We hire out equipment to small stone quarries, and we need a tracked electric rock drill rig with a compressed-air hammer. Our customers drill rows of holes to split blocks, often by a wall where diesel fumes and large machines are unwelcome. One driller works it. Crews change weekly, so it must survive rough use and be repaired in our yard with ordinary spares. A stop near the turning steel must cut both oil and air. Customers will tie a hose coil on top, and some will later fit a hydraulic rotary head.

This is a middle-priced machine. The maker is a small steel fabricator, with no budget for press tools and a crew of three.

| Need | Target or limit |
|---|---|
| Volume | 40 a year |
| Holes | 32 to 45 mm, 10 m deep |
| Travel on one steel | at least 1.4 m |
| Directions | upright to level on one side; lean 25° forward, 40° back |
| Level hole above ground | at most 700 mm |
| Re-aiming without driving | 350 mm fore and aft, 110° each way |
| Pull on a stuck steel | 10 kN |
| Load on each support foot | 10 kN |
| Travel | 1.3 km/h; climbs 15° |
| Packed for transport | 3,200 x 1,250 x 2,600 mm |
| Mass | at most 1,800 kg |
| Electricity | 380 V three-phase, 15 kW, five-pole 63 A IEC 60309 plug |
| Air | 5 m³/min at 7 bar, 1 inch cam-lever coupling |
| Drill steel | ISO 723 hexagon shank 22 x 108 |
| Surroundings | outdoors, -10 to 45 °C, rock dust |

---

Three loads shape this machine: 10 kN pulling on a jammed steel, 10 kN under each support foot, and the weight of a long column when it lies level. The rest is reach, and packing that reach into a trailer.

**A row of holes from one stand**

The simplest rig is a mast fixed to a crawler and aimed by steering. At 1,580 kg it could turn on the spot: skidding takes about 0.7 × 15.5 kN × 1.116 m / 4 = 3.0 kN m, and the tracks give 4.0. But tracks skid unevenly on broken stone, so the rig would wander off its mark with each turn. I put the upper frame on a turntable instead, with 125° each way between welded stops, so the hoses through its centre can't be wound up. The frame also slides 400 mm on greased bronze liners. A Tr24x5 screw moves it by hand. On a 15° slope about one tonne needs 4 kN with friction, which is some 90 N at the handwheel. That doesn't justify another hydraulic axis.

The column tilts on a cross tube and swivels about an axis 600 mm above the ground, which is also the height of a level hole. A cylinder could swivel it: a 170 mm crank and about 315 mm of stroke would cover the 135°. It would still need a large bearing and a holding valve. An enclosed worm slewing drive is bearing, gearbox and lock in one, and the same unit serves under the turntable, so the yard keeps one spare. Level and with the advance cylinder fully out, column and hammer ask for (116 kg × 1.24 m + 67 kg × 1.94 m) × 9.81 = 2.7 kN m, and a 35 kg string held at the chuck adds 0.6. The drive is rated at 4.0, and its motor peaks at 190 N m × 61 × 0.4 = 4.6.

For tilt I take a cylinder of 63 bore and 35 rod at 200 bar. The largest moment comes at 30° forward with the foot off the rock and 10 kN pulling 570 mm ahead of the tilt axis: 5.7 kN m, plus roughly 2.3 from weight. Pulling 43 kN on a 224 mm lever, it gives 9.7. At the 140 bar of the valve bank's port reliefs it moves only 6.8, so the counterbalance valve on the cylinder has to hold the full pull. At 45° back the lever is only 147 mm, but 200 bar still gives 6.4 kN m against the pull's 5.7, and weight adds little there. The feed's full 13 kN would ask 7.4, so its pull relief has to be set lower, close to 10 kN, before release.

**Feeding and pulling the steel**

A direct feed cylinder with 1.6 m of stroke is about 3.5 m long when open. The column is about 2.75 m, and one as long as that cylinder would break the transport height. A half-stroke cylinder with doubling chains fits, but must pull 20 kN and leaves two chains to adjust. I use one 530 roller chain over five 17-tooth wheels, with an orbital motor behind the column. Its 560 N m on a 43.2 mm radius gives 13 kN at the relief valve, against a chain that breaks at 46. The end pins work in double shear: 13,000 / (2 × 22.9 mm²) = 284 MPa. Each chain dog is 14 mm thick, to fill its connecting link and keep those pins out of bending.

A second cylinder of 50 bore slides the column 600 mm, to set its spike on the rock. A pull on the steel then closes through the column into the rock. Beyond about 30° back the spike can't reach level ground, and the tilt cylinder takes the pull. Thrust is another matter. With the mass over the middle of the tracks, 15.5 kN × 0.558 m / 1.758 m = 4.9 kN at the bit lifts the front, so the feed pressure is adjustable and the driller must keep it low. With the column level to the side, the push also works on the lower slewing drive, with a lever of up to 1.4 m, and reaches its 4.0 kN m at 2.9 kN. The feed motor gives its 13 kN at 125 bar, so a fixed relief valve of 25 bar caps the push at 13 × 25 / 125 = 2.6 kN. The feet must be pressed down, since on its tracks alone the rig turns at 3.0 / 1.4 = 2.1 kN; whether the feed's brake valve still opens at so low a pressure has to be tested.

**Ten kilonewtons under each foot**

The feet stand 859 mm from the centre line, on arms that fold forward. At the arm's weakest section, through the lock pin's holes, 10 kN × 448 mm on the 60 x 80 x 5 box gives 310 MPa, without counting the welded sleeve. At the frame's side the lever is 597 mm, so 6 kN m enters the front member. A 10 x 92 plate like the other cross members would see 423 MPa, beyond S355. I make it 20 x 112, at 143 MPa. Doublers and corner gussets lead the moment in. I estimate about 300 MPa in the side plates at the tilt pins' screw holes; that wants strain gauges on the first rig. In S355, arm and side plates would keep under 1.2 to yield, too little under a foot, so both, with the side plates' doublers, are in S460: 460 / 310 = 1.48.

**Air hammer**

The piston is 90 mm across and strikes over 50 mm. Full line pressure would give 0.7 × 6,362 × 50 = 223 J. The valve disc lifts only 0.7 mm, because its throttling lets the pressure under it fall when the exhaust opens, and that throws it over. The price is energy: I estimate 108 J at about 1,800 blows a minute, on 4.8 m³/min. A bench must confirm the cycle, and the lift has to be held closely. A rifle bar with pawls turns the steel, so no rotation motor is needed.

**Power, oil and stops**

A 15 cm³ pump at 1,460 rpm gives 22 L/min; at 200 bar that is 7.3 kW. The 15 kW motor is larger than this pump needs, and I accept its 134 kg. The tank holds 806 × 592 × 116 mm = 55 L at the glass, with an air-blast cooler in the return. A coupler on the tank is ready for a rotary head's return hose. Travel, slew and working levers sit on two swinging stations. A pull rope beside the steel and three emergency stop buttons drop the motor's contactors and an air valve. Resetting restarts neither.

The hoses to the column each make a loose turn behind it, which pays out as it advances and swivels. The air hose hangs in front of the right leg. The trailing cable hangs on a horn at the right side.

**What forty a year allows**

Frames, tank and hood are laser-cut plate, brake-folded sheet and sawn sections, welded, with the hood's front and roof screwed on. Sheet parts keep to straight bends. The slewing drives' seats are faced after welding, since weld distortion would pinch their bearings. Hinge pins and pivot posts are turned. The hammer's cylinder and front head are investment castings in 42CrMo4, because ribs, feet and exhaust windows would cost long milling from solid; their bores are hardened and ground. Slewing drives, track drives, cylinders, jacks, valves and switchgear are bought.

Assembly starts with the tracks, then turntable, upper frame, power unit and hood. Tilt bracket, column, carriage and hammer follow, and stabilizers and valve stations come last. Hood doors open on filters and pump, the roof lifts off with its rear panel, and the carriage's bronze shoes are re-shimmed as they wear. Four lugs on the roof take the ties of a hose coil.

**Check against the brief**

- Volume: not shown. No press tools are needed, but the hours that a crew of three spends on each rig have to be worked out against 40 a year. Cost: not costed.
- Hole diameter: met to 34 mm with the guide bush fitted, and to 45 with one bored to suit. A bush for a 45 mm bit, bored 47 in a 50 mm seat, would keep a wall of only 1.4 mm. The guide's seat is therefore 56 mm, for a wall of 1.4 + 3 = 4.4 mm, and the bush's flange of 62 fits between the guide's arms.
- Depth of 10 m: to be tested. The model has only the first steel; those that follow it, and their way through the guide, are still to be chosen.
- Travel on one steel: met, 1.45 m. The feed has 1.6 m, which leaves 150 mm to lift the bit off the rock. A steel 100 mm shorter would drill only 1.35 m and miss the need by 50 mm.
- Directions: met, 30° forward, 45° back and level to the left. Before level work the driller must pin the left arm back and swing the console forward. Nothing enforces this, and it is the rig's main operating weakness. This safeguard is missed: a valve in the swivel's oil lines, released by switches on arm and console, must provide it; from which angle it acts has to be worked out.
- Level hole: met, 600 mm.
- Re-aiming: met, 400 mm and 125° each way. Column and feet must be raised first, since the upper frame carries them. With the frame slid back, the column must also lean back about 10°, or its spike meets the tracks.
- Pull: met at feed drive and chain, 13 kN at the relief valve before it is set lower; the retainer's bent straps are to be tested. At 10 kN each carries 5 kN about 18 mm out of line, which can bend its 26 x 8 mm to 325 MPa against a yield of 355, so they must first be thickened or cleared by a closer sum.
- Foot load: met by calculation in the front member and in the arm; the side plates are to be tested.
- Travel speed: met, 160°/s × 149 mm = 1.5 km/h. Climbing 15° takes about 5.6 kN with rolling resistance, and the tracks pull 9.4; stability there is to be tested.
- Transport: met, about 2,870 x 1,140 x 2,320 mm, with the steel out, column back and lowered, arms and console forward.
- Mass: met, 1,580 kg.
- Electricity: met, a 15 kW motor at 380 V on a five-pole 63 A inlet. Air coupling: met, 1 inch cam-lever; consumption is to be tested.
- Shank: met, in a 22.7 mm hexagon.
- Stop for oil and air: met. Rotary head: missed, only the return coupler is fitted. All valve sections are in use, so its supply is still to be designed, like the head. The working levers' bank must get a fifth section for it, and whether 22 L/min is enough has to be worked out.
- Temperature and dust: to be tested.
- Rough use: to be tested. Ordinary spares: met for the bought parts, missed for wearing parts made for this rig, such as the hammer's castings, piston and chuck, the bronze shoes and the track sprockets, which the yard must stock.

The model that follows has neither the swivel valve nor the rotary head's supply with its fifth valve section. Its release waits for both, for the lower pull relief, for the retainer's straps to be thickened or cleared, and for the test of the feed's brake valve.

design.py (build123d, millimetres) builds the pieces and their assembly, and ends with product, the parts list, where each made piece names the folder of its shop programs. Its other words: bodies: what moves as one, the first standing still; joins: how the copies of a body hold; joints: a tree, each at 0 in the pose drawn; stops: copies that meet at the end of a range; loops: pins that close a linkage; couples: gears, screws, belts and cables; followers: pushed along until they touch; rolls: how it runs on the floor; springs: their two ends; cables: drawn only; order: each copy with the way it comes from, and how far; show: about six seconds of the product at work; along: threaded on before the wire is fixed; bends: pressed aside as the other moves; digs: goes into the ground; yearly: how many are made in a year; spec: the ratings, loads, sizes and flows of such a product; drives: what moves each axis; tools: tool points with their payload. Part 1 of 8:

FILE: design.py
"""Tracked electric rock drill rig with a pneumatic top hammer."""

import math
from collections import namedtuple
from functools import cache

from build123d import *


RIGHT, LEFT, REAR, FRONT, UP, DOWN = (1, 0, 0), (-1, 0, 0), (0, 1, 0), (0, -1, 0), (0, 0, 1), (0, 0, -1)
SIDES = (-1, 1)


def sin(degrees):
    return math.sin(math.radians(degrees))


def cos(degrees):
    return math.cos(math.radians(degrees))


def tan(degrees):
    return math.tan(math.radians(degrees))


def polar(radius, degrees):
    return radius * cos(degrees), radius * sin(degrees)


def circle_of(d, count, start=0):
    return [polar(d / 2, start + 360 * k / count) for k in range(count)]


def row_of(pitch, count):
    return [pitch * (k - (count - 1) / 2) for k in range(count)]


# ---------------------------------------------------------------- standards
G38, G12, G1, M22 = 16.7, 21.0, 33.2, 22  # ISO 228 pipe threads; IEC 60947 push buttons
PITCH = {4: 0.7, 5: 0.8, 6: 1, 8: 1.25, 10: 1.5, 12: 1.75, 16: 2, 20: 2.5, 25: 1.5, G38: 1.337, G12: 1.814, G1: 2.309, M22: 1.5}
TAP_DRILL = {4: 3.3, 5: 4.2, 6: 5, 8: 6.8, 10: 8.5, 12: 10.2, 16: 14, G38: 15.25, G12: 19, G1: 30.75}
CLEAR = {5: 5.5, 6: 6.6, 8: 9, 10: 11, 12: 13.5, 16: 17.5, 20: 22}
HEXAGON = {5: (8, 3.5, 4.7), 6: (10, 4, 5.2), 8: (13, 5.3, 6.8), 10: (16, 6.4, 8.4), 12: (18, 7.5, 10.8), 16: (24, 10, 14.8), 20: (30, 12.5, 18)}  # across flats, head, nut
CAP_HEAD = {5: (8.5, 4), 6: (10, 5), 8: (13, 6), 10: (16, 8), 12: (18, 10), 16: (24, 14)}  # head, key
SAE_A_PILOT, SAE_A_BOLTS = 82.55, 106.4  # SAE J744 two-bolt flange
CLINCH_HOLE, WELD_NUT_H = 8.7, 6.5  # self-clinching nut M6; weld nut DIN 929 M8
PIN_HOLE, PIN_PLAY, PIN_HEAD_D, PIN_HEAD_T, END_PLAY, PIN_FLOAT = 25, 0.08, 36, 6, 0.5, 0.8
PIN_D = PIN_HOLE - PIN_PLAY
KEEPER_D, KEEPER_T, KEEPER_M, KEEPER_DEPTH = 37, 3, 12, 22  # DIN 9021 washer on a pin's end
LUG_T, LUG_GAP, LUG_R = 12, 56, 30
LUG_X, FORK_W = (LUG_GAP + LUG_T) / 2, LUG_GAP + 2 * LUG_T

# ---------------------------------------------------------------- undercarriage
TRACK_X, TRACK_W, TRACK_LINKS = 425, 230, 44
TRACK_PHASE, WINDOW_W, WINDOW_L, CORE_T = 0.2, 24, 36, 10  # the teeth pass through the windows and pull on the cores between them
RIM_X = 24  # half the width of idler and rollers, which run beside the windows
WHEEL_R, WHEEL_Z = 149, 172
WHEEL_Y = 558
TREAD_H, TREAD_GROOVE = WHEEL_Z - WHEEL_R, 28
FRAME_W, FRAME_T, FRAME_R, FRAME_TOP, FRAME_H = 180, 8, 10, 240, 185
FRAME_REAR, FRAME_NOSE, FRAME_CHIN, IDLER_WAY_Y, IDLER_WAY_W = 395, -630, -470, -345, 60
FRAME_IN = TRACK_X - FRAME_W / 2
IDLER_OUT, IDLER_BACK = 30, 60  # forward to take up the track, and back to change it
SLIDER_L, SLIDER_H, SLIDER_T, SLIDER_PLAY = 50, 32, 10, 0.6
ROLLER_R, ROLLER_YS = 50, row_of(280, 3)
ROLLER_Z, ROLLER_L = TREAD_H + ROLLER_R, FRAME_W - 2 * FRAME_T
YOKE_W, YOKE_H, YOKE_Y, YOKE_TIP, YOKE_PAD_T = 162, 60, -347, 28, 20
IDLER_L = YOKE_W - 2 * FRAME_T
SPRING_D, SPRING_WIRE, SPRING_L, SEAT_T, TENSION_L = 74, 15, 150, 8, 390  # 10 kN as fitted
RECOIL, SEAT_SPIGOT_D = 20, 42  # the seats centre the spring, and their spigots meet before it is solid or the idler reaches the rod
BULKHEAD_Y, BULKHEAD_T, BULKHEAD_H, SPANNER_SLOT = -65, 12, 93, (26, 76)
DRIVE_PLATE_T, DRIVE_PLATE_R = 20, 105
HUB_D, HUB_FLANGE_D, HUB_BOLTS = 140, 184, circle_of(160, 8, 22.5)
SPROCKET_TEETH, SPROCKET_T, SPROCKET_TIP_R, TOOTH_ROOT_W, TOOTH_TIP_W = 13, 20, 165, 34, 20
SPROCKET_TURN = 90 - (0.5 - TRACK_PHASE) * 360 / SPROCKET_TEETH
DRUM_SEAT = TRACK_X - SPROCKET_T / 2 - FRAME_IN
CROSS_Y, CROSS_Z, CROSS_W, CROSS_H, CROSS_WALL = 250, 160, 100, 70, 5
SADDLE_TOP, SADDLE_W, SADDLE_FLAT, SADDLE_T, SADDLE_R, SADDLE_ANGLE = 330, 520, 410, 10, 12, 75
SADDLE_H = SADDLE_TOP - CROSS_Z - CROSS_H / 2
SADDLE_LEG = (SADDLE_H - (SADDLE_T + SADDLE_R) * (1 - cos(SADDLE_ANGLE)) - SADDLE_T * cos(SADDLE_ANGLE)) / sin(SADDLE_ANGLE)
SADDLE_WEB_XS, SADDLE_WEB_T, HOSE_WAY_D = (-230, -114, 114, 230), 8, 110

# ---------------------------------------------------------------- slewing drives, 9 inch, one under the turntable and one behind the column
SLEW_D, SLEW_H, SLEW_RING_D, SLEW_RATIO = 345, 100, 315, 61
SLEW_RING_PCD = 270
SLEW_BASE_BOLTS, SLEW_RING_BOLTS = circle_of(175, 8), circle_of(SLEW_RING_PCD, 8)
WORM_X, WORM_Z, WORM_D, WORM_TUBE_D, WORM_TOP, WORM_BOTTOM, WORM_SEAM = -182, 48, 48, 90, 152, -165, 115
ORBIT_D, ORBIT_L, ORBIT_FLANGE_T, ORBIT_SHAFT_D, ORBIT_SHAFT_L = 90, 148, 14, 25, 45
SLEW_BASE_BORE, SLEW_RING_BORE, PILOT_H, PILOT_PLAY = 120, 224.4, 5, 0.1  # each drive sits between two faced seats with pilots
SLEW_SEAT_T, SADDLE_PAD_D, KING_WAY_D, STOP_RING_WAY = 15, 300, 90, 190
SEAT_CLAMPS = {SLEW_BASE_BORE: circle_of(103, 4), SLEW_RING_BORE: circle_of(207, 4, 45)}  # screws through the pilot hold a seat while it is faced
SLEW_Z = SADDLE_TOP + SLEW_SEAT_T
SLEW_SWING, SLEW_EAR_R, SLEW_EAR_W = 125, 245, 50  # what the hoses through the centre allow
SLEW_STOP_X, SLEW_STOP_T, SLEW_STOP_FOOT, SLEW_STOP_W, SLEW_STOP_H = 220, 20, 200, 40, 127

# ---------------------------------------------------------------- turntable, shift slide and upper frame
TABLE_Z, TABLE_W, TABLE_L, TABLE_T, TABLE_TURN = SLEW_Z + SLEW_H + SLEW_SEAT_T, 660, 410, 20, 22.5
TABLE_TOP, TABLE_BOLTS = TABLE_Z + TABLE_T, circle_of(SLEW_RING_PCD, 8, TABLE_TURN)
SLIDE_LINER_W, SLIDE_LINER_T, GIB_NIPPLES, GIB_NIPPLE_Z = 72, 3, row_of(210, 2), 9
GIB_L, GIB_W, GIB_H, GIB_LIP, GIB_PLAY, GIB_HOLE_AT, GIB_HOLES = 385, 32, 24, 10, 0.3, 21, row_of(105, 4)
RAIL_T, RAIL_W, RAIL_L, RAIL_EDGE = 12, 70, 800, 300
SHIFT_TRAVEL, SHIFT_X, SHIFT_Z, SHIFT_D, SHIFT_LEAD, SHIFT_NUT_L, SHIFT_NUT_BOLTS = 400, 170, 545, 24, 5, 60, row_of(64, 2)
SUPPORT_W, SUPPORT_T, SUPPORT_PILOT_D, SUPPORT_PILOT_L, SUPPORT_SUNK, SUPPORT_BOLTS = 79, 27, 63, 30, 13, circle_of(80, 4, 45)  # support unit FK25
JOURNAL_D, JOURNAL_L, SHIFT_NUT_T, SHIFT_WAY_D, SHIFT_SQUARE, SHIFT_SQUARE_L = 25, 50, 15, 32, 19, 30  # that unit and the nut carry the screw, clear of the cross members
HANDWHEEL_D, HANDLE_R, HANDLE_L = 250, 114, 80
CHEEK_IN, CHEEK_T, DECK_Z, DECK_T = 262, 12, 592, 8
CHEEK_X, CHEEK_OUT, DECK_TOP, RAIL_TOP = CHEEK_IN + CHEEK_T / 2, CHEEK_IN + CHEEK_T, DECK_Z + DECK_T, TABLE_TOP + SLIDE_LINER_T + RAIL_T
CHEEK_FRONT, CHEEK_CHIN, CHEEK_EYE, CHEEK_EYE_D = -813, 445, (-695, 660), 30
CHIN_YS, DOUBLER_T, DOUBLER_IN, DECK_RIB_H, DECK_RIB_T = (-510, -420), 20, 4, 50, 12
DECK_W, DECK_FRONT, DECK_REAR = 580, -480, 800
DECK_SLOT = (-130, 0, 300, 80)  # x, y, length and width of the hose way
MEMBER_T, MEMBER_H, MEMBER_WAYS = 10, 92, (-130, 0)
FRONT_MEMBER_T, FRONT_MEMBER_H = 20, 112  # it takes the 6 kN m of the stabilizers
FRAME_GUSSET_W, FRAME_GUSSET_T = 115, 12  # at its upper and lower edge they lead that moment round the corner
STOP_Y = (SHIFT_TRAVEL + SHIFT_NUT_L + MEMBER_T) / 2
MEMBER_YS = (DECK_FRONT + 20, -STOP_Y, STOP_Y, DECK_REAR - 20)
LASH_Y, LASH_L, LASH_H, LASH_T, LASH_HOLE = 700, 120, 80, 12, 22
POST_X, POST_YS, POST_W, POST_WALL = 220, (110, 560), 60, 4
BEARER_W, BEARER_T = 80, 10

# ---------------------------------------------------------------- tank, hood and power unit
TANK_W, TANK_FRONT, TANK_L, TANK_Z, TANK_H, TANK_T, TANK_R = 830, 20, 600, 750, 176, 4, 5
TANK_Y, TANK_END_T, TANK_END_X, COUPLER_PORT = TANK_FRONT + TANK_L / 2, 8, 403, (-230, 70)
BAFFLE_NOTCH, GLASS_PORT = 60, (-230, 120)  # 55 L at the glass, 70 over the strainer
TANK_DRAINS, DRAIN_BOSS_D, DRAIN_BOSS_T = [(s * 350, 250) for s in SIDES], 40, 12  # under the floor, each with a flat seat for its bonded seal
HANDHOLE_W, HANDHOLE_H, LAND, TANK_COVER_T, COVER_GASKET_T, COVER_GAP = 260, 96, 25, 6, 3, 2.5  # one to each side of the baffle
COVER_BOLTS = [(i * (HANDHOLE_W + LAND) / 2, k * (HANDHOLE_H + LAND) / 2) for i in (-1, 0, 1) for k in (-1, 0, 1) if i or k]
FLOOR_Z, FLOOR_T = TANK_Z + TANK_H, 8
FLOOR_TOP = FLOOR_Z + FLOOR_T
HOOD_W, HOOD_CREASE, HOOD_TOP, HOOD_SLOPE, SKIN, SKIN_R, HEM = 1100, 1390, 1670, 35, 3, 3, 35
HOOD_L = 1060
HOOD_IN, SKIN_BEND = HOOD_W / 2 - SKIN, SKIN + SKIN_R
ROOF_FRONT = 200
HOOD_NOTCH = (-205, -37, 1085, 18)  # from x, to x, top, corner
HOOD_SCREW_X, CLEAT_X, LOW_SCREW_Z = 530, 365, 973
FRONT_SCREW_ZS, SLOPE_SCREWS = (LOW_SCREW_Z, 1335), (57, 287)
ROOF_SCREW_YS, REAR_SCREW_ZS, FOOT_SCREW_YS = (250, 700, 1000), (LOW_SCREW_Z, 1300, 1620), (120, 480, 960)
FOOT_SCREW_X = 524
BRACE_W, BRACE_T, BRACE_Z, BRACE_Y = 40, 4, 1365, 225
BRACE_L = 2 * (HOOD_IN - HEM)
CLEAT_W, CLEAT_T, CLEAT_L = 60, 6, 40
VENT_L, VENT_W, VENT_PITCH, VENT_ROWS, VENT_Y, VENT_Z = 260, 14, 36, 13, 740, 1290
# One size of door, hinge and latch serves both sides of the hood and the electrical box.
DOOR_W, DOOR_H, DOOR_T, DOOR_GAP, DOORWAY_W, DOORWAY_H, GASKET_W, GASKET_T = 460, 380, 3, 4, 396, 350, 10, 6
HOOD_DOOR_AT, DOOR_VENT_ROWS, LATCH_X, LATCH_REACH = (285, 1190), 9, 177, 35
PIANO_X, PIANO_L, KNUCKLE_D, KNUCKLES, LEAF_W, LEAF_T = -235, 360, 8, 9, 22, 2
PIANO_SCREWS = [(PIANO_X - 16, y) for y in row_of(150, 3)]
ROOF_LUG_X, ROOF_LUG_YS, ROOF_LUG_W, ROOF_LUG_H, ROOF_LUG_T, ROOF_LUG_HOLE = 532, (330, 560), 60, 40, 6, 18
TAB_X, TAB_W, TAB_H, TAB_T, TAB_TOP = 342, 108, 32, 8, 918
HORN_PLATE_Y, HORN_PLATE_H, HORN_PLATE_T, HORN_X, HORN_Z = 150, 100, 10, 538, 864
HORN_PROFILE = [(0, 0), (20, 0), (20, 24), (37, 24), (38, 25), (38, 31), (37, 32), (0, 32)]
MOTOR_X, MOTOR_Y, MOTOR_FEET, MOTOR_FOOT_AT, MOTOR_AXIS_H, MOTOR_FOOT_T = -30, 470, 254, 108, 160, 20  # IEC 160L, B35
MOTOR_FLANGE_D, MOTOR_SPIGOT_D, MOTOR_BOLTS, MOTOR_SHAFT_D, MOTOR_SHAFT_L = 350, 250, circle_of(300, 4, 45), 42, 110
MOTOR_FLANGE_T, MOTOR_FLANGE_HOLE = 20, 18.5  # IEC 60072 flange FF300
BED_W, BED_T, BED_L, MOUNT_H = 60, 20, 340, 30
BED_XS = (MOTOR_X + MOTOR_FOOT_AT, MOTOR_X + MOTOR_FOOT_AT + MOTOR_FEET)
MOTOR_Z = FLOOR_TOP + BED_T + MOUNT_H + MOTOR_AXIS_H
BELL_L, BELL_FLANGE_T, PUMP_SHAFT_D, PUMP_SHAFT_L = 190, 16, 19, 50
FILTER_AT, STRAINER_AT, BREATHER_AT, LID_HOLE, LID_BOLTS = (170, 170), (-200, 200), (320, 130), 66, row_of(96, 2)  # return and suction lie across the baffle
COOLER_AT, COOLER_BOLTS = (-450, 720), row_of(350, 2)
BOX_W, BOX_H, BOX_D, BOX_T, BOX_R, BOX_Y = 640, 400, 200, 2, 2, 854
BOX_Z, BOX_FEET = FLOOR_TOP + BOX_H / 2, [(x, depth) for depth in (50, 150) for x in row_of(500, 2)]
BOX_DOOR_X, PANEL_X = -56, 247  # inlet and main switch sit beside the door
BOX_EARTH, DOOR_EARTH, RING_T = (110, 140), (-165, -140), 1
DIN_L, DIN_YS, DIN_SCREWS = 390, (90, -80), row_of(370, 2)  # EN 60715 top-hat rail
BUTTON_HOLE, DOOR_BUTTONS, MAIN_SWITCH_AT = 22.5, [(x, 120) for x in row_of(60, 6)], (PANEL_X, 110)
GLAND_AT = [(x, 5) for x in row_of(60, 5)]
INLET_AT, INLET_HOLE, INLET_SCREWS = (PANEL_X, -90), 70, [(i * 42.5, k * 42.5) for i in SIDES for k in SIDES]  # IEC 60309, 63 A

# ---------------------------------------------------------------- column, from its face backward
FACE_Y, GUIDE_W, GUIDE_T = -1020, 110, 12
CHANNEL_W, CHANNEL_D, CHANNEL_T, CHANNEL_R = 80, 80, 5, 5
COLUMN_BOTTOM, COLUMN_TOP = 200, 2885
GUIDE_BACK = FACE_Y + GUIDE_T
BACK_Y, COLUMN_Y = GUIDE_BACK + CHANNEL_D, GUIDE_BACK + CHANNEL_D / 2
SLIDE_Z, SLIDE_L = 250, 1000
CRADLE_Y, CRADLE_T, CRADLE_W, CRADLE_Z = BACK_Y + RAIL_T + SLIDE_LINER_T, 15, 154, 752
MAST_W, MAST_WALL, MAST_BOTTOM, MAST_L = 80, 5, 462, 500  # the cradle's tube
MAST_Y = CRADLE_Y + CRADLE_T + MAST_W / 2
DISC_Y, DISC_D, DISC_T, SWIVEL_Z = MAST_Y + MAST_W / 2, 310, SLEW_SEAT_T, 600
DISC_BOLTS = [p for p in SLEW_RING_BOLTS if abs(p[0]) > MAST_W / 2]
RIB_Z, RIB_L, RIB_D, RIB_T = 652, 72, 55, 8
MOUNT_Y, MOUNT_D, MOUNT_T = DISC_Y + DISC_T + SLEW_H, 330, SLEW_SEAT_T
MOUNT_BOLTS = [p for p in SLEW_BASE_BOLTS if p[1] > -1 or abs(p[0]) < 1]
SWIVEL_POSE, SWIVEL_STOPS = -1.4, (-90, 45)  # level to the left; to the right it stops short of the console
SWIVEL_EAR_R, SWIVEL_EAR_W, FINGER_X, FINGER_T, FINGER_ZS, FINGER_HUB_R = 195, 44, 176, 20, (-40, -16), 50  # from the swivel's axis
TILT_Y, TILT_Z, TILT_TUBE_D = -630, 556, 62
BUSH_D, BUSH_L, BUSH_FLANGE_D, BUSH_FLANGE_T, BUSH_PRESS = 32, 40, 50, 4, 0.06
BUSH_BORE = PIN_HOLE + 0.05  # it closes to size when the bush is pressed in
TILT_TUBE_L = 2 * (CHEEK_IN - DOUBLER_T - END_PLAY - BUSH_FLANGE_T)
GREASE_HOLE = 5
TILT_PIN_L, TILT_PIN_FLANGE_D, TILT_PIN_FLANGE_T, TILT_PIN_SCREWS = 78, 62, 8, circle_of(44, 2, 90)
TILT_EAR, TILT_TOP, TILT_BACK, TILT_CHIN = (60, 245), (-20, 445), 50, -95  # from the tilt axis
TILT_BASE = (50, 650)
TILT_BORE, TILT_BARREL_D, TILT_ROD_D, TILT_BARREL_L, TILT_ROD_L, TILT_PISTON_L = 63, 73, 35, 405, 418, 30
TILT_RANGE = (-45, 30)
ADVANCE_BASE_Z, ADVANCE_EYE_Z, ADVANCE_STROKE = 495, 1548, 600
ADVANCE_BORE, ADVANCE_BARREL_D, ADVANCE_ROD_D, ADVANCE_BARREL_L, ADVANCE_ROD_L, ADVANCE_PISTON_L = 50, 60, 30, 712, 707, 41
CROSS_PLATE_W, CROSS_PLATE_H, CROSS_TAB, CROSS_TAB_H, CROSS_TAB_HOLES, CLAMP_X = 166, 76, 155, 56, (105, 138), 66
HOSE_D, LINE_D, WIRE_D = 14, 18, 8
CLAMP_W, CLAMP_T, CLAMP_WAYS, HOSE_CLIP_T, HOSE_CLIP_REACH = 34, 30, row_of(20, 2), 2, 24
PAD_W, PAD_BOTTOM, PAD_TOP = 200, 138, 320
TOP_FLANGE_W, TOP_FLANGE_L, CAP_T, CAP_D, CAP_Y = 132, 172, 12, 196, (FACE_Y + BACK_Y) / 2
CAP_BOLTS = [(i * 46, k * 68) for i in SIDES for k in SIDES]
EYE_WIRE, EYE_R, EYE_LEG = 16, 31, 37
SOLE_T, SPIKE_D, SPIKE_CONE, SPIKE_TIP = 10, 40, 70, 12
SPIKE_L = COLUMN_BOTTOM - SOLE_T
PEG_D, PEG_L, PEG_ZS = 22, 84, (455, 2662)  # they lie across the face, under the chain
SIGHT_HOLE, SIGHT_HOLE_D = (24, 2564), 18
ROPE_X, ROPE_HORN_Y, ROPE_HORN_Z, ROPE_HORN_T, ROPE_HORN_H, ROPE_KNEE, ROPE_SWITCH_Z = -226, -964, 2468, 8, 76, -138, 2430
HORN_PAD_W, HORN_PAD_H, HORN_PAD_T = 50, 100, 8
LEAD_HOLE, LEAD_HOLE_D = (-90, 4), 16
FOOT_T, FOOT_BOTTOM, FOOT_BOLTS, ROPE_FOOT_Z = 12, 227, [(s * 50, 282) for s in SIDES], 312
GUIDE_BACK_TOP, GUIDE_SCREWS = 224, [(s * 80, 172) for s in SIDES]
ROD_GUIDE_W, ROD_GUIDE_L, ROD_GUIDE_H, ROD_GUIDE_Z, ROD_GUIDE_BORE = 135, 80, 45, 158, 56
GUIDE_ARM_X, GUIDE_ARM_W, GUIDE_ARM_T = 48, 32, 12
GUIDE_BOLTS, GUIDE_ARM_ZS = [(s * GUIDE_ARM_X, 0) for s in SIDES], (ROD_GUIDE_H, -GUIDE_ARM_T)  # the arms are welded on a spacer 0.5 over the block, and the bolts draw them shut
STEEL_WAY, GUIDE_BUSH_FLANGE_D, GUIDE_BUSH_FLANGE_T = 36, 62, 8  # bit and collar pass through the bush; a larger bit takes a bush that is bored 2 over it
GUIDE_FLARES = ((52, 14), (45, 10))  # width and depth of the bush's upper and lower mouth, which lead the bit in
GUIDE_SET_ZS = (12, 33)

# ---------------------------------------------------------------- feed: ISO 10190 530 chain over five wheels of 17 teeth
CHAIN_PITCH, CHAIN_ROLLER, CHAIN_IN, CHAIN_OUT, CHAIN_H, CHAIN_TEETH = 15.875, 10.16, 9.53, 22, 14.6, 17
CHAIN_R = CHAIN_PITCH / 2 / sin(180 / CHAIN_TEETH)
BOSS_D, BOSS_IN, BOSS_OUT, BOSS_SET_AT, AXLE_D, AXLE_L = 32, 9.5, 58, 40, 20, 120
RACE_D, BEARING_D, BEARING_W, CHAIN_PIN_D = 29, 47, 18, 5.4
WHEEL_SLOT_W, WHEEL_SLOTS = 28, ((326, 465), (2700, 2866))
END_WHEEL_Y, END_WHEEL_ZS = FACE_Y - BOSS_D / 2, (384, 2785)
FEED_Y, FEED_Z = -860, 2468
DEFLECTOR_Y, DEFLECTOR_ZS = END_WHEEL_Y + 2 * CHAIN_R, (FEED_Z - 2 * CHAIN_R, FEED_Z + 2 * CHAIN_R)
CHAIN_WHEELS = [*[(END_WHEEL_Y, z) for z in END_WHEEL_ZS], *[(DEFLECTOR_Y, z) for z in DEFLECTOR_ZS]]
CHAIN_Y = END_WHEEL_Y - CHAIN_R
REAR_SLOT_L, REAR_SLOT_W = 340, 26
FEED_PLATE_X, FEED_PLATE_T, FEED_PLATE_H, FEED_BOLTS = -35, 15, 130, circle_of(SAE_A_BOLTS, 4, 45)
FEED_FLANGE_W, FEED_FLANGE_T, FEED_MOTOR_D, FEED_MOTOR_L, FEED_SHAFT_D, FEED_KEY, FEED_HUB_L = 104, 20, 94, 205, 32, 10, 40
FEED_RIB_T, FEED_RIB_L, FEED_RIB_TOE, FEED_RIB_LAP, FEED_RIB_WAY = 8, 90, 14, 22, 26
BRAKE_VALVE_AT, BRAKE_VALVE_T, BRAKE_VALVE_BOLTS = (-975, 2468), 22, (-44, -14)
FEED_RANGE = (-1450, 150)

# ---------------------------------------------------------------- carriage
CARRIAGE_Z, CARRIAGE_W, CARRIAGE_H, CARRIAGE_T, RIM_T, RIM_R, RIM_D = 2098, 270, 332, 10, 8, 10, 104
SHOE_W, SHOE_L, SHOE_IN, SHOE_FRONT, SHOE_PLAY, SHOE_BOLT_X, SHOE_BOLTS, SHOE_Z = 40, 66, 47, 6, 0.3, 72, row_of(38, 2), 118
SHIM_T, SHOE_KEEPER_T = 2, 12
SHOE_T = SHOE_FRONT + GUIDE_T + SHOE_PLAY - SHIM_T
CARRIAGE_Y = FACE_Y - SHOE_FRONT
ANCHOR_W, ANCHOR_D, ANCHOR_T, ANCHOR_BOLTS, ANCHOR_WINDOW = 192, 60, 20, row_of(160, 2), (CHAIN_OUT + 4, 18)
ANCHOR_GAP, ANCHOR_STUD_L = 30, 90  # the studs take up 40 at each end of the chain
CHAIN_WAY, DOG_EYE, DOG_NOSE, DOG_HEAD_W, DOG_HEAD_H = (CHAIN_OUT + 8, CHAIN_H + 8), 10, 8, 40, 16
DOG_T, DOG_HOLE, LINK_GAP = 14, 5.5, 14.4  # a dog is as wide as an inner link and fills its connecting link, whose pin works in shear
SEAT_X, SEAT_W, SEAT_L, SEAT_BOLTS = 67, 30, 150, row_of(110, 2)
HOSE_CLAMP_AT, HOSE_CLAMP_OUT = (-1102, 1980), 48

# ---------------------------------------------------------------- top hammer, from its nose upward
DRILL_Y, NOSE_Z = -1200, 1762
NOSE_D, NOSE_L, NECK_D, NECK_L, HEAD_FLANGE_T = 80, 128, 88, 56, 28
NOSE_BAND_D, NOSE_BAND_ZS = 83, (16, 44)
SPACER_T, CYLINDER_L, BACK_HEAD_T = 32, 194, 43
HEAD_GASKET_T, HEAD_GAP = 3, 2.5  # the valve stack stands proud of the cylinder by the gap, so the side rods clamp it
FRONT_HEAD_L = NOSE_L + NECK_L + HEAD_FLANGE_T
SPACER_Z = NOSE_Z + FRONT_HEAD_L
CYLINDER_Z = SPACER_Z + SPACER_T
BACK_HEAD_Z = CYLINDER_Z + CYLINDER_L + HEAD_GAP
HAMMER_R, LOBE_R, SIDE_ROD_X, SIDE_ROD_L = 62, 17, 64, 366
BARREL_D, ROD_TUBE_D, CYLINDER_FLANGES, CYLINDER_BLEND = 112, 31, (14, 20), 4
HAMMER_FOOT, HAMMER_FOOT_D, HAMMER_THREAD_L = 102, 28, 24
SEAT_D = CARRIAGE_Y - CARRIAGE_T - DRILL_Y - HAMMER_FOOT
BORE_D, BORE_L, CHEST_D, STROKE = 90, 125, 96, 50
PORT_Y, PORT_D, PORT_RIB_D, PORT_PLUG_M, PORT_PLUG_L = 55, 10, 30, 12, 10
EXHAUST_X, EXHAUST_Z, EXHAUST_W, EXHAUST_R = 27, 66, 26, 4  # two square windows toward the carriage
PISTON_HEAD_L, STEM_D, STEM_L, STEM_HEX, STEM_HEX_L, RUN_PLAY = 50, 40, 151, 36, 92, 0.06
# On a blank blow the piston's head covers the return port, and the air that is shut in under it stops it within the overrun. A small vent takes the rebound out of that cushion.
OVERRUN, CUSHION_D, RETURN_PORT_Z, BLEED_D, BLEED_Y, BLEED_OUT_D, BLEED_Z = 22, 90.2, 13, 4.5, 35, 6, 14
OIL_GROOVE_D, OIL_GROOVE_W, OIL_GROOVE_AT = 87, 3, 23
RIFLE_NUT_D, RIFLE_NUT_L, RIFLE_D, RIFLE_WAY_D, RIFLE_WAY_L, RIFLE_L, RIFLE_TURN = 36, 35, 24, 25, 100, 138, 42
FLUSH_D, FLUSH_WAY, FLUSH_PRESS, FLUSH_IN, FLUSH_SEAT, FLUSH_COLLAR = 8, 9, 0.08, 40, 20, 4
FLUSH_PORT_L, FLUSH_THREAD_L = 19, 13  # ISO 1179 port G3/8 over the tube's collar
SPIGOT_H, LINER_D, LINER_BORE, LINER_FLANGE_D, LINER_FLANGE_T, LINER_SUNK = 4, 48, 40.05, 60, 3, 2
CHUCK_D, CHUCK_NOSE_D, CHUCK_NOSE_L, CHUCK_BUSH_D, CHUCK_ROOM_D, CHUCK_CLEAR = 62, 52, 20, 44, 44, 2  # the chuck stays clear of the piston at the end of its overrun
SHANK_HEX, SHANK_L, SHANK_FILLET, COLLAR_D, COLLAR_L, BIT_D = 22.2, 108, 4.5, 35, 12, 34  # ISO 723 hexagon shank 22 x 108, which is 7/8 inch
CHUCK_BUSH_HEX = 22.7  # free on a shank of 22.4 after hardening and pressing in
CHUCK_L = FRONT_HEAD_L - SPIGOT_H - LINER_FLANGE_T - 0.5
PISTON_Z = NOSE_Z + SHANK_L
CHUCK_BUSH_L, CUSHION_FLOOR = SHANK_L - OVERRUN - CHUCK_CLEAR, PISTON_Z + STEM_L - OVERRUN - SPACER_Z
CHEST_T, RATCHET_T = 24, 30
COVER_T = CYLINDER_L + HEAD_GAP - BORE_L - CHEST_T - RATCHET_T
# The disc's lift throttles the air, so the groove under it loses its pressure when the exhaust opens, and the air that is shut in under the piston throws the disc back.
VALVE_ROOM, VALVE_LIFT, VALVE_OD, VALVE_T = (40, 90), 0.7, 72, 3
CHEST_HOLES, CHEST_HOLE_D, AIR_HOLES, AIR_HOLE_D = circle_of(56, 12), 8, circle_of(82, 6), 7
STACK_PINS, STACK_PIN_D, STACK_PIN_L, STACK_PIN_IN = circle_of(82, 2, 30), 6, 80, 10
COVER_GROOVE, COVER_GROOVE_H, HEAD_GROOVE, HEAD_GROOVE_H = (46, 66), 12, (68, 92), 10
CHEST_GROOVE, CHEST_GROOVE_H = COVER_GROOVE, 5  # the disc's two seats are alike
RATCHET_TEETH, RATCHET_TIP_R, RATCHET_ROOT_R, RIFLE_HEAD_D = 30, 32.5, 35.5, 62
PAWL_PIVOT_R, PAWL_KNUCKLE_R, PAWL_REACH, PAWL_H, PAWL_ROOM = 24, 3.5, 24, 22, 8
PAWL_SPRING_D, PAWL_WIRE, PAWL_SPRING_L, PAWL_PIP_L = 5, 0.6, 20, 2.5  # each spring stands in a hole in the rifle bar and on a pip of its pawl
INLET_Y, INLET_D, INLET_L, COUPLING_L, AIR_WAY_D = -46, 60, 57, 78, 20
AIR_WAY_Y, AIR_WAY_L = -35, 18
STRAP_Z, STRAP_FLAT, STRAP_W, STRAP_T, STRAP_R, STRAP_ANGLE = 66, 49, 26, 8, 18, 30
STRAP_PIVOT_D, STRAP_PIVOT_L, STRAP_THREAD_L = 12, 12, 16  # ISO 7379 shoulder screw
RETAINER_D, RETAINER_H, RETAINER_Z, RETAINER_WAY = 62, 29, 1692, 28
CATCH_D, CATCH_T, CATCH_WAY = 54, 5, 26.5  # the collar drops 24 onto the welded washer, beyond the piston's overrun

# ---------------------------------------------------------------- stabilizers
HINGE_X, HINGE_Y, HINGE_T, HINGE_LOW, HINGE_HIGH = 345, -720, 12, 456, 556
HINGE_BACK, HINGE_FRONT, HINGE_TIP, HINGE_LOW_TIP = 52, CHEEK_FRONT - HINGE_Y, 128, 55
HINGE_GAP, HINGE_TOP = HINGE_HIGH - HINGE_LOW - HINGE_T, HINGE_HIGH + HINGE_T
ARM_L, ARM_W, ARM_H, ARM_WALL, ARM_Z, ARM_POSE = 520, 60, 80, 5, 514, 9
STOP_D, STOP_AT, LOCK_AT, LOCK_D, LOCK_HOLE = 30, 70, 72, 20, 20.5
ARM_BACK, HINGE_EAR = 27, (34, 84)  # pinned in its rearmost hole, an arm takes its jack out of the way of the level column
LOCK_SLEEVE_D, LOCK_SEAT, LOCK_DRAIN = 32, 10, 8
LOCK_LEG, LOCK_R, LOCK_ANGLE, LOCK_HANDLE = 90, 40, 65, 60
ARM_SLEEVE_D, LEG_PIN_D, LEG_PIN_L, LEG_PIN_HOLE = 25, 16, 95, 16.5
LEG_SHIM_T, LEG_FORK_PLAY = 3, 2  # the fork clears the arm by the shims, and the sleeves' ends by the play
BAND_H, BAND_T = 64, 4
GUSSET_W, GUSSET_H, GUSSET_T, GUSSET_Y = 48, 70, 8, 40
LEG_W, LEG_WALL, LEG_BOTTOM, LEG_TOP, INNER_LEG_W, INNER_LEG_TOP = 60, 4, 222, 662, 50, 412
SOLE_D, SOLE_DISC_T, LEG_RANGE = 170, 8, (-50, 200)
LEG_PLATE_T, LEG_PLATE_L, LEG_PLATE_UP, LEG_PLATE_DOWN, LEG_PLATE_EDGE, LEG_PLATE_WEB, LEG_PINS = 6, 162, 136, 160, 22, 30, (-92, -134)
LEG_FORK = LEG_W + 2 * LEG_SHIM_T
ARM_SLEEVE_L, LEG_CLIP_AT = LEG_FORK - LEG_FORK_PLAY, LEG_FORK + 2 * (LEG_PLATE_T + BAND_T) + 1.7
JACK_CAP_W, JACK_CAP_H, JACK_NUT_L, JACK_SCREW_D, JACK_LEAD, JACK_SCREW_Z, JACK_PIN = 70, 66, 30, 20, 4, 641, (15, 397)
JACK_FLANGE_T = 8  # the inner leg bears under the nut's flange; the pin only lifts it
CRANK_Z, CRANK_D, CRANK_R, CRANK_THROW, CRANK_OUT, CRANK_GRIP, CRANK_SEAT, CRANK_PIN_Y = 698, 12, 22, 140, 78, 85, 28, 39
SOCKET_D, SOCKET_L, CLIP_Y = 20, 54, 48
CLIP_L, CLIP_WIRE, CLIP_HOLE, CLIP_TIP = 60, 3, 3.2, 14  # DIN 11024

# ---------------------------------------------------------------- valve stations
SLEEVE_L, SLEEVE_R, STOP_PIN_PLAY = 60, 6, 0.5
Pivot = namedtuple("Pivot", "swing bore seat flange sleeve post stop_d stop_l stop_z spring_d spring_bore spring_h cap_d cap_t")  # the DIN 2093 disc spring is drawn as fitted
HEAVY = Pivot(110, 30, 34, 2, 50, 44, 10, 36, 24, 63, 31, 3.2, 66, 8)  # 6 kN on the flanges of two bronze bushes: about 65 N at the console
LIGHT = Pivot(90, 25, 25, 0, 40, 38, 8, 28, 15, 50, 25.4, 2.4, 54, 6)
SHOULDER_BUSH_L, SHOULDER_BUSH_FLANGE_D = 16, 42
SHOULDER_POST_H, ELBOW_POST_H, VALVE_POST_H = 58, 12, 92
TUBE_W, TUBE_WALL = 40, 3
SHOULDER_X, SHOULDER_Y = 407, -777
ELBOW_X, CONSOLE_Y, BOW_Z, BOW_R, BOW_ANGLE, BOW_END, BOW_TOP_L, BOW_LOW_L = 911, SHOULDER_Y - (HEAVY.sleeve + TUBE_W) / 2, 890, 480, 38, 24, 50, 242
ELBOW_Z = BOW_Z + TUBE_W / 2
UPRIGHT_X, UPRIGHT_Z, FOREARM_Z = 1111, 885, 950
TRAY_Z, TRAY_T, TRAY_R, TRAY_LEFT, TRAY_RIGHT, TRAY_W, TRAY_LIP, STOP_TAB_W, STOP_TAB_L, STOP_TAB_ANGLE = 1082, 5, 5, -100, 140, 320, 26, 84, 70, 40
BANK_X, BANK_H, BANK_BOLTS, BANK_SECTIONS = 12, 70, [(x, y) for x in row_of(100, 2) for y in row_of(236, 2)], row_of(46, 4)
STOP_BOX_SCREWS = row_of(40, 2)
HOOP_X, HOOP_D, HOOP_WALL, HOOP_W, HOOP_H, HOOP_R = 124, 18, 2, 280, 255, 50
CONSOLE_RIB_L, CONSOLE_RIB_H, CONSOLE_RIB_T = 68, 82, 6
OILER_X, OILER_PLATE_T, OILER_PLATE_W, OILER_BOLTS, OILER_W = 84, 8, 84, [(s * 29, s * 29) for s in SIDES], 80
VALVE_ARM_X, VALVE_ARM_Y, VALVE_ARM_L, VALVE_ARM_Z = -255, -60, 520, 726
VALVE_POST_AT, VALVE_POST_L, VALVE_PLATE_W, VALVE_PLATE_H, VALVE_PLATE_T, VALVE_BANK_Z = 478, 300, 180, 120, 6, 1032
VALVE_BANK_BOLTS, VALVE_SECTIONS = [(x, y) for x in row_of(140, 2) for y in row_of(66, 2)], row_of(34, 5)  # inlet, left track, slew, right track, outlet
TRAVEL_STOP_Z = 925


# ================================================================ features
def at(origin, up=UP, along=None):
    """A place with its own z along up and its own x along the second direction."""
    return Location(Plane(origin, x_dir=along, z_dir=up))


def side_at(x, y, z):
    """For a plate drawn in y and z, which is thick toward +x."""
    return at((x, y, z), RIGHT, REAR)


def face_at(x, y, z):
    """For a plate drawn in x and z, which is thick toward the front."""
    return at((x, y, z), FRONT, RIGHT)


def outline(corners, plane=Plane.XY):
    """A sketch through (x, y) or (x, y, radius) corners."""
    with BuildSketch(plane) as sketch:
        points = [c[:2] for c in corners]
        turn = sum(a[0] * b[1] - a[1] * b[0] for a, b in zip(points, points[1:] + points[:1]))
        Polygon(*(points if turn > 0 else points[::-1]), align=None)
        for corner in corners:
            if len(corner) == 3:
                fillet(sketch.vertices().sort_by_distance(corner[:2])[0], corner[2])
    return sketch.sketch


def wrap(circles):
    """A sketch drawn tight round (x, y, radius) circles, which are listed counter-clockwise."""
    touches = []
    for (ax, ay, ar), (bx, by, br) in zip(circles, circles[1:] + circles[:1]):
        out = math.degrees(math.atan2(by - ay, bx - ax) - math.acos((ar - br) / math.hypot(bx - ax, by - ay)))
        touches.append(out)
    with BuildSketch() as sketch:
        with BuildLine():
            for k, (x, y, r) in enumerate(circles):
                nx, ny, nr = circles[(k + 1) % len(circles)]
                arc = CenterArc((x, y), r, touches[k - 1], (touches[k] - touches[k - 1]) % 360)
                Line(arc @ 1, Vector(nx, ny) + polar(nr, touches[k]))
        make_face()
    return sketch.sketch


def box_section(w, h, wall):
    """EN 10219 hollow section."""
    with BuildSketch() as sketch:
        RectangleRounded(w, h, 2 * wall)
        RectangleRounded(w - 2 * wall, h - 2 * wall, wall, mode=Mode.SUBTRACT)
    return sketch.sketch


def angle_section(w, t):
    return outline([(0, 0), (w, 0), (w, t), (t, t), (t, w), (0, w)])


def turned(profile, mode=Mode.ADD):
    """Revolves (radius, z) points about z."""
    revolve(outline(profile, Plane.XZ), Axis.Z, mode=mode)


def face_groove(diameters, z, depth):
    turned([(diameters[0] / 2, z), (diameters[1] / 2, z), (diameters[1] / 2, z + depth), (diameters[0] / 2, z + depth)], Mode.SUBTRACT)


def block(x, y, z, r=0, mode=Mode.ADD):
    """A block over three spans, its upright edges rounded."""
    extrude(outline([(*c, r) if r else c for c in ((x[0], y[0]), (x[1], y[0]), (x[1], y[1]), (x[0], y[1]))], Plane.XY.offset(z[0])), z[1] - z[0], dir=UP, mode=mode)


def boss(d, start, way, length, mode=Mode.ADD):
    with Locations(at(start, way)):
        Cylinder(d / 2, length, align=(Align.CENTER, Align.CENTER, Align.MIN), mode=mode)


def bore(d, start, way, length):
    boss(d, start, way, length, Mode.SUBTRACT)


def hexagon(flats, z, length, mode=Mode.ADD):
    extrude(outline(circle_of(flats / cos(30), 6), Plane.XY.offset(z)), length, dir=UP, mode=mode)


def holes(d, points):
    with Locations(*points):
        Hole(d / 2)


def blind_thread(d, start, way, depth):
    """A thread, and under it three pitches of its tap drill's hole with the drill's point."""
    r, end = TAP_DRILL[d] / 2, depth + 3 * PITCH[d]
    plane = Plane(start, z_dir=way)
    section = outline([(0, 0), (d / 2, 0), (d / 2, depth), (r, depth), (r, end), (0, end + r / tan(59))], Plane(start, x_dir=plane.x_dir, z_dir=-plane.y_dir))
    revolve(section, Axis(start, way), mode=Mode.SUBTRACT)


def blind_hole(d, start, way, depth):
    """A drilled hole that ends in the drill's point."""
    plane = Plane(start, z_dir=way)
    revolve(outline([(0, 0), (d / 2, 0), (d / 2, depth), (0, depth + d / 2 / tan(59))], Plane(start, x_dir=plane.x_dir, z_dir=-plane.y_dir)), Axis(start, way), mode=Mode.SUBTRACT)


def taps(d, points, z, way, depth):
    """Tapped holes of a bought part, from points at one height."""
    return [(d, (x, y, z), way, depth) for x, y in points]


def cut_taps(tapped):
    for d, start, way, depth in tapped:
        bore(d, start, way, depth)


def flange(a, b, t, r, leg, angle=90):
    """Folds a flange up from the edge a to b of a sheet that lies on z = 0 to the left of that edge."""
    run = Vector(b) - Vector(a)
    centre, way = Vector(0, t + r), Vector(polar(leg, angle))
    with BuildSketch(Plane(a, x_dir=run.cross(Vector(UP)), z_dir=-run)) as section:
        with BuildLine():
            outer, inner = CenterArc(centre, r + t, -90, angle), CenterArc(centre, r, -90, angle)
            Polyline(outer @ 1, outer @ 1 + way, inner @ 1 + way, inner @ 1)
            Line(inner @ 0, outer @ 0)
        make_face()
    extrude(section.sketch, run.length, dir=run.normalized())


def bent_path(steps):
    """The centre line of bent stock that starts up z: lengths, and (angle, radius) bends toward +x."""
    with BuildLine(Plane.XZ) as path:
        spot, heading = Vector(0, 0), 90
        for step in steps:
            if isinstance(step, tuple):
                angle, radius = step
                hand = math.copysign(90, angle)
                centre = spot + polar(radius, heading - hand)
                middle, end = (centre + polar(radius, heading + hand - a) for a in (angle / 2, angle))
                ThreePointArc(spot, middle, end)
                spot, heading = end, heading - angle
            else:
                Line(spot, spot + polar(step, heading))
                spot += polar(step, heading)
    return path.wire()


def keyed(d, key, z, length, mode=Mode.ADD):
    """A shaft end with its DIN 6885 key, or the hole for one."""
    boss(d, (0, 0, z), UP, length, mode)
    block((0, d / 2 + key * 0.35), (-key / 2, key / 2), (z, z + length), mode=mode)


# ================================================================ standard parts
@cache
def make_hex_bolt(d, length):
    flats, head, _ = HEXAGON[d]
    corner = flats / 2 / cos(30)
    with BuildPart() as part:
        hexagon(flats, 0, head)
        turned([(0, 0), (corner + 1, 0), (corner + 1, head - (corner + 1 - flats / 2) * tan(30)), (flats / 2 - 0.1, head), (0, head)], Mode.INTERSECT)
        turned([(0, 0), (d / 2, 0), (d / 2, 0.6 - length), (d / 2 - 0.6, -length), (0, -length)])
    return part.part


@cache
def make_cap_screw(d, length):
    head, key = CAP_HEAD[d]
    with BuildPart() as part:
        turned([(0, d), (head / 2 - d / 10, d), (head / 2, d * 0.9), (head / 2, 0), (d / 2, 0), (d / 2, 0.6 - length), (d / 2 - 0.6, -length), (0, -length)])
        hexagon(key, d * 0.45, d, Mode.SUBTRACT)
    return part.part


@cache
def make_button_screw(length):
    with BuildPart() as part:
        revolve(outline([(0, 3.3), (3.4, 3.3, 2.4), (5.25, 0.6), (5.25, 0), (3, 0), (3, 0.6 - length), (2.4, -length), (0, -length)], Plane.XZ), Axis.Z)
        hexagon(4, 1.3, 3, Mode.SUBTRACT)
    return part.part


@cache
def make_set_screw(d, length):
    with BuildPart() as part:
        turned([(0, 0), (d / 2, 0), (d / 2, 0.6 - length), (d / 2 - 0.6, -length), (0, -length)])
        hexagon(d / 2, -d / 2, d, Mode.SUBTRACT)
    return part.part


@cache
def make_nut(d, length=None, insert=False):
    flats, _, height = HEXAGON[d]
    with BuildPart() as part:
        hexagon(flats, 0, length or height)
        if insert:
            boss(flats * 0.93, (0, 0, height), UP, d * 0.3)
        Hole(d / 2)
    return part.part


@cache
def make_washer(outside, inside, t):
    with BuildPart() as part:
        with BuildSketch():
            Circle(outside / 2)
            Circle(inside / 2, mode=Mode.SUBTRACT)
        extrude(amount=t)
    return part.part


@cache
def make_stud(d, length):
    with BuildPart() as part:
        turned([(0, 0), (d / 2, 0), (d / 2, 0.6 - length), (d / 2 - 0.6, -length), (0, -length)])
    return part.part


@cache
def make_dowel(d, length):
    c = min(d / 10, 1)
    with BuildPart() as part:
        turned([(0, 0), (d / 2 - c, 0), (d / 2, c), (d / 2, length - c), (d / 2 - c, length), (0, length)])
    return part.part


@cache
def make_spring_pin(d, length):
    with BuildPart() as part:
        add(make_dowel(d, length))
        Hole(d * 0.3)
    return part.part


@cache
def make_clinch_nut():
    with BuildPart() as part:
        turned([(3, -0.9), (CLINCH_HOLE / 2, -0.9), (CLINCH_HOLE / 2, 0), (5.5, 0), (5.5, 4), (3, 4)])
    return part.part


@cache
def make_weld_nut():
    with BuildPart() as part:
        hexagon(14, 0, WELD_NUT_H)
        Hole(4)
    return part.part


STRAP_THREAD, NIPPLE_THREAD, DRAIN_THREAD = [(10, (0, 0, -STRAP_PIVOT_L), DOWN, STRAP_THREAD_L)], [(6, (0, 0, 0), DOWN, 7)], [(G12, (0, 0, 0), DOWN, 12)]

@cache
def make_shoulder_screw():
    with BuildPart() as part:
        turned([(0, 9), (8.2, 9), (9, 8.2), (9, 0), (STRAP_PIVOT_D / 2 - 0.02, 0), (STRAP_PIVOT_D / 2 - 0.02, -STRAP_PIVOT_L), (0, -STRAP_PIVOT_L)])
        boss(*STRAP_THREAD[0])
        hexagon(6, 4, 5, Mode.SUBTRACT)
    return part.part


@cache
def make_grease_nipple():
    with BuildPart() as part:
        boss(*NIPPLE_THREAD[0])
        hexagon(7, 0, 3)
        turned([(0, 3), (2.4, 3), (2.4, 6), (3.25, 7.5), (2, 10.5), (0, 10.5)])
    return part.part


@cache
def make_drain_plug():
    with BuildPart() as part:
        boss(*DRAIN_THREAD[0])
        boss(26, (0, 0, 0), UP, 4)
        hexagon(10, -3.5, 8, Mode.SUBTRACT)
    return part.part


def pin_profile(grip):
    r, head, length = PIN_D / 2, PIN_HEAD_D / 2, grip + PIN_FLOAT
    return [(0, -PIN_HEAD_T), (head - 1, -PIN_HEAD_T), (head, 1 - PIN_HEAD_T), (head, 0), (r, 0), (r, length - 1), (r - 1, length), (0, length)]


def headed_pin(grip):
    with BuildPart() as part:
        turned(pin_profile(grip))
        blind_thread(KEEPER_M, (0, 0, grip + PIN_FLOAT), DOWN, KEEPER_DEPTH)
    return part.part


@cache
def make_cylinder_pin():
    return headed_pin(FORK_W)


@cache
def make_hinge_pin():
    return headed_pin(HINGE_TOP - HINGE_LOW)


FITTING_THREAD = [(G38, (0, 0, 0), DOWN, 11)]


@cache
def make_hose_elbow(height):
    """Swaged hose end, G3/8, that turns toward +x at this height."""
    with BuildPart() as part:
        boss(G38, (0, 0, 0), DOWN, 11)
        hexagon(22, 0, 8)
        hexagon(20, 9, 8)
        with BuildSketch():
            Circle(7)
        sweep(path=bent_path([height - 14, (90, 14), 6]))
        boss(19, (18, 0, height), RIGHT, 32)
        bore(9, (0, 0, -11), UP, 26)
    return part.part


def hose_tail(steps):
    """The air hose's end, G1, in its coiled steel guard."""
    path = bent_path(steps)
    with BuildPart() as part:
        boss(G1, (0, 0, 0), DOWN, 16)
        with BuildSketch():
            Circle(20)
        sweep(path=path)
        for k in range(1, int(path.length / 11)):
            boss(47, path.position_at(11 * k / path.length), path.tangent_at(11 * k / path.length), 3.5)
        bore(AIR_WAY_D, (0, 0, -16), UP, 26)
    return part.part


# ================================================================ undercarriage
def track_place(k):
    """Link k of the track on its pitch line, with z outward."""
    run, arc = 2 * WHEEL_Y, math.pi * WHEEL_R
    half, s = divmod((k + TRACK_PHASE) * (run + arc) * 2 / TRACK_LINKS, run + arc)
    along = Pos(0, WHEEL_Y - s, 0) if s < run else Pos(0, -WHEEL_Y, 0) * Rot(math.degrees((s - run) / WHEEL_R), 0, 0)
    return Rot(180 * half, 0, 0) * along * Pos(0, 0, WHEEL_R)


@cache
def make_track():
    edge, groove = TRACK_W / 2, TREAD_GROOVE / 2
    half = [(RIM_X + 2, 0), (RIM_X + 2, -11), (edge - 10, -11), (edge, -6), (edge, 2), (edge - 30, 11), (groove, 11), (groove - 1, CORE_T)]  # the wheels run in the channel; the steel cores are drawn as one with the rubber
    section = [(x, WHEEL_R + h) for x, h in half + [(-x, h) for x, h in half[::-1]]]
    with BuildPart() as link:
        extrude(outline([(groove + 1, 1), (edge - 3, 1), (edge - 26, TREAD_H), (groove + 5, TREAD_H)], Plane.XZ), 10, both=True)
        extrude(outline([(groove + 1, 1), (groove + 26, 1), (groove + 23, TREAD_H), (groove + 5, TREAD_H)], Plane.XZ), 28)
        extrude(outline([(RIM_X + 4, -9), (RIM_X + 24, -9), (RIM_X + 16, -31), (RIM_X + 7, -31)], Plane.XZ), 12, both=True)
        mirror(about=Plane.YZ)
    with BuildPart() as part:
        extrude(outline(section, Plane.XZ), WHEEL_Y, both=True)
        mirror(about=Plane.XY)
        for s in SIDES:
            revolve(outline(section, Plane.XZ.offset(s * WHEEL_Y)), Axis((0, -s * WHEEL_Y, 0), (s, 0, 0)), 180)
        with Locations(*[track_place(k) for k in range(TRACK_LINKS)]):
            add(link.part)
        with Locations(*[track_place(k + 0.5) for k in range(TRACK_LINKS)]):
            Box(WINDOW_W, WINDOW_L, 3 * CORE_T, mode=Mode.SUBTRACT)
    return part.part


@cache
def make_track_frame():
    bend = FRAME_T + FRAME_R
    y, axle = FRAME_W / 2 - bend, FRAME_TOP - WHEEL_Z
    with BuildPart() as part:
        with BuildSketch():
            add(outline([(FRAME_NOSE, -y), (FRAME_REAR, -y), (FRAME_REAR, y), (FRAME_NOSE, y)]))
            with Locations((FRAME_NOSE, 0)):
                RectangleRounded(2 * (IDLER_WAY_Y - FRAME_NOSE), IDLER_WAY_W, 10, mode=Mode.SUBTRACT)
        extrude(amount=FRAME_T)
        flange((FRAME_NOSE, -y), (FRAME_REAR, -y), FRAME_T, FRAME_R, FRAME_H - bend)
        flange((FRAME_REAR, y), (FRAME_NOSE, y), FRAME_T, FRAME_R, FRAME_H - bend)
        with BuildSketch(Plane.XZ):
            add(outline([(FRAME_NOSE, 2 * axle - bend), (FRAME_CHIN, FRAME_H), (FRAME_NOSE, FRAME_H)]))
            with Locations(((IDLER_BACK - IDLER_OUT) / 2 - WHEEL_Y, axle)):
                RectangleRounded(IDLER_OUT + IDLER_BACK + SLIDER_L, SLIDER_H + SLIDER_PLAY, 3)
            with Locations(*[(roller, FRAME_TOP - ROLLER_Z) for roller in ROLLER_YS]):
                Circle(CLEAR[12] / 2)
            with Locations(*[(BULKHEAD_Y + BULKHEAD_T / 2 + x, axle + 20) for x in row_of(BULKHEAD_T + SPANNER_SLOT[0] + 8, 2)]):  # a spanner reaches the tension nuts through these
                RectangleRounded(*SPANNER_SLOT, 8)
        extrude(amount=FRAME_W, both=True, mode=Mode.SUBTRACT)
    return part.part


@cache
def make_idler_slider():
    with BuildPart() as part:
        with BuildSketch():
            RectangleRounded(SLIDER_L, SLIDER_H, 4)
        extrude(amount=SLIDER_T)
        Hole(CLEAR[16] / 2)
    return part.part


@cache
def make_bulkhead():
    x, top = ROLLER_L / 2, FRAME_TOP - FRAME_T - WHEEL_Z
    with BuildPart() as part:
        extrude(outline([(-x, top - BULKHEAD_H), (x, top - BULKHEAD_H), (x, top - FRAME_R), (x - FRAME_R, top), (FRAME_R - x, top), (-x, top - FRAME_R)]), BULKHEAD_T)
        Hole(CLEAR[20] / 2)
    return part.part


@cache
def make_drive_plate():
    tail = CROSS_Y + CROSS_W / 2 - WHEEL_Y
    with BuildPart() as part:
        extrude(wrap([(0, 0, DRIVE_PLATE_R), (tail + 10, 15, 10), (tail + 10, -95, 10)]), DRIVE_PLATE_T)
        Hole(HUB_D / 2 + 0.25)
        holes(CLEAR[10], HUB_BOLTS)
    return part.part


@cache
def make_cross_beam():
    with BuildPart() as part:
        extrude(box_section(CROSS_W, CROSS_H, CROSS_WALL), 2 * FRAME_IN)
    return part.part
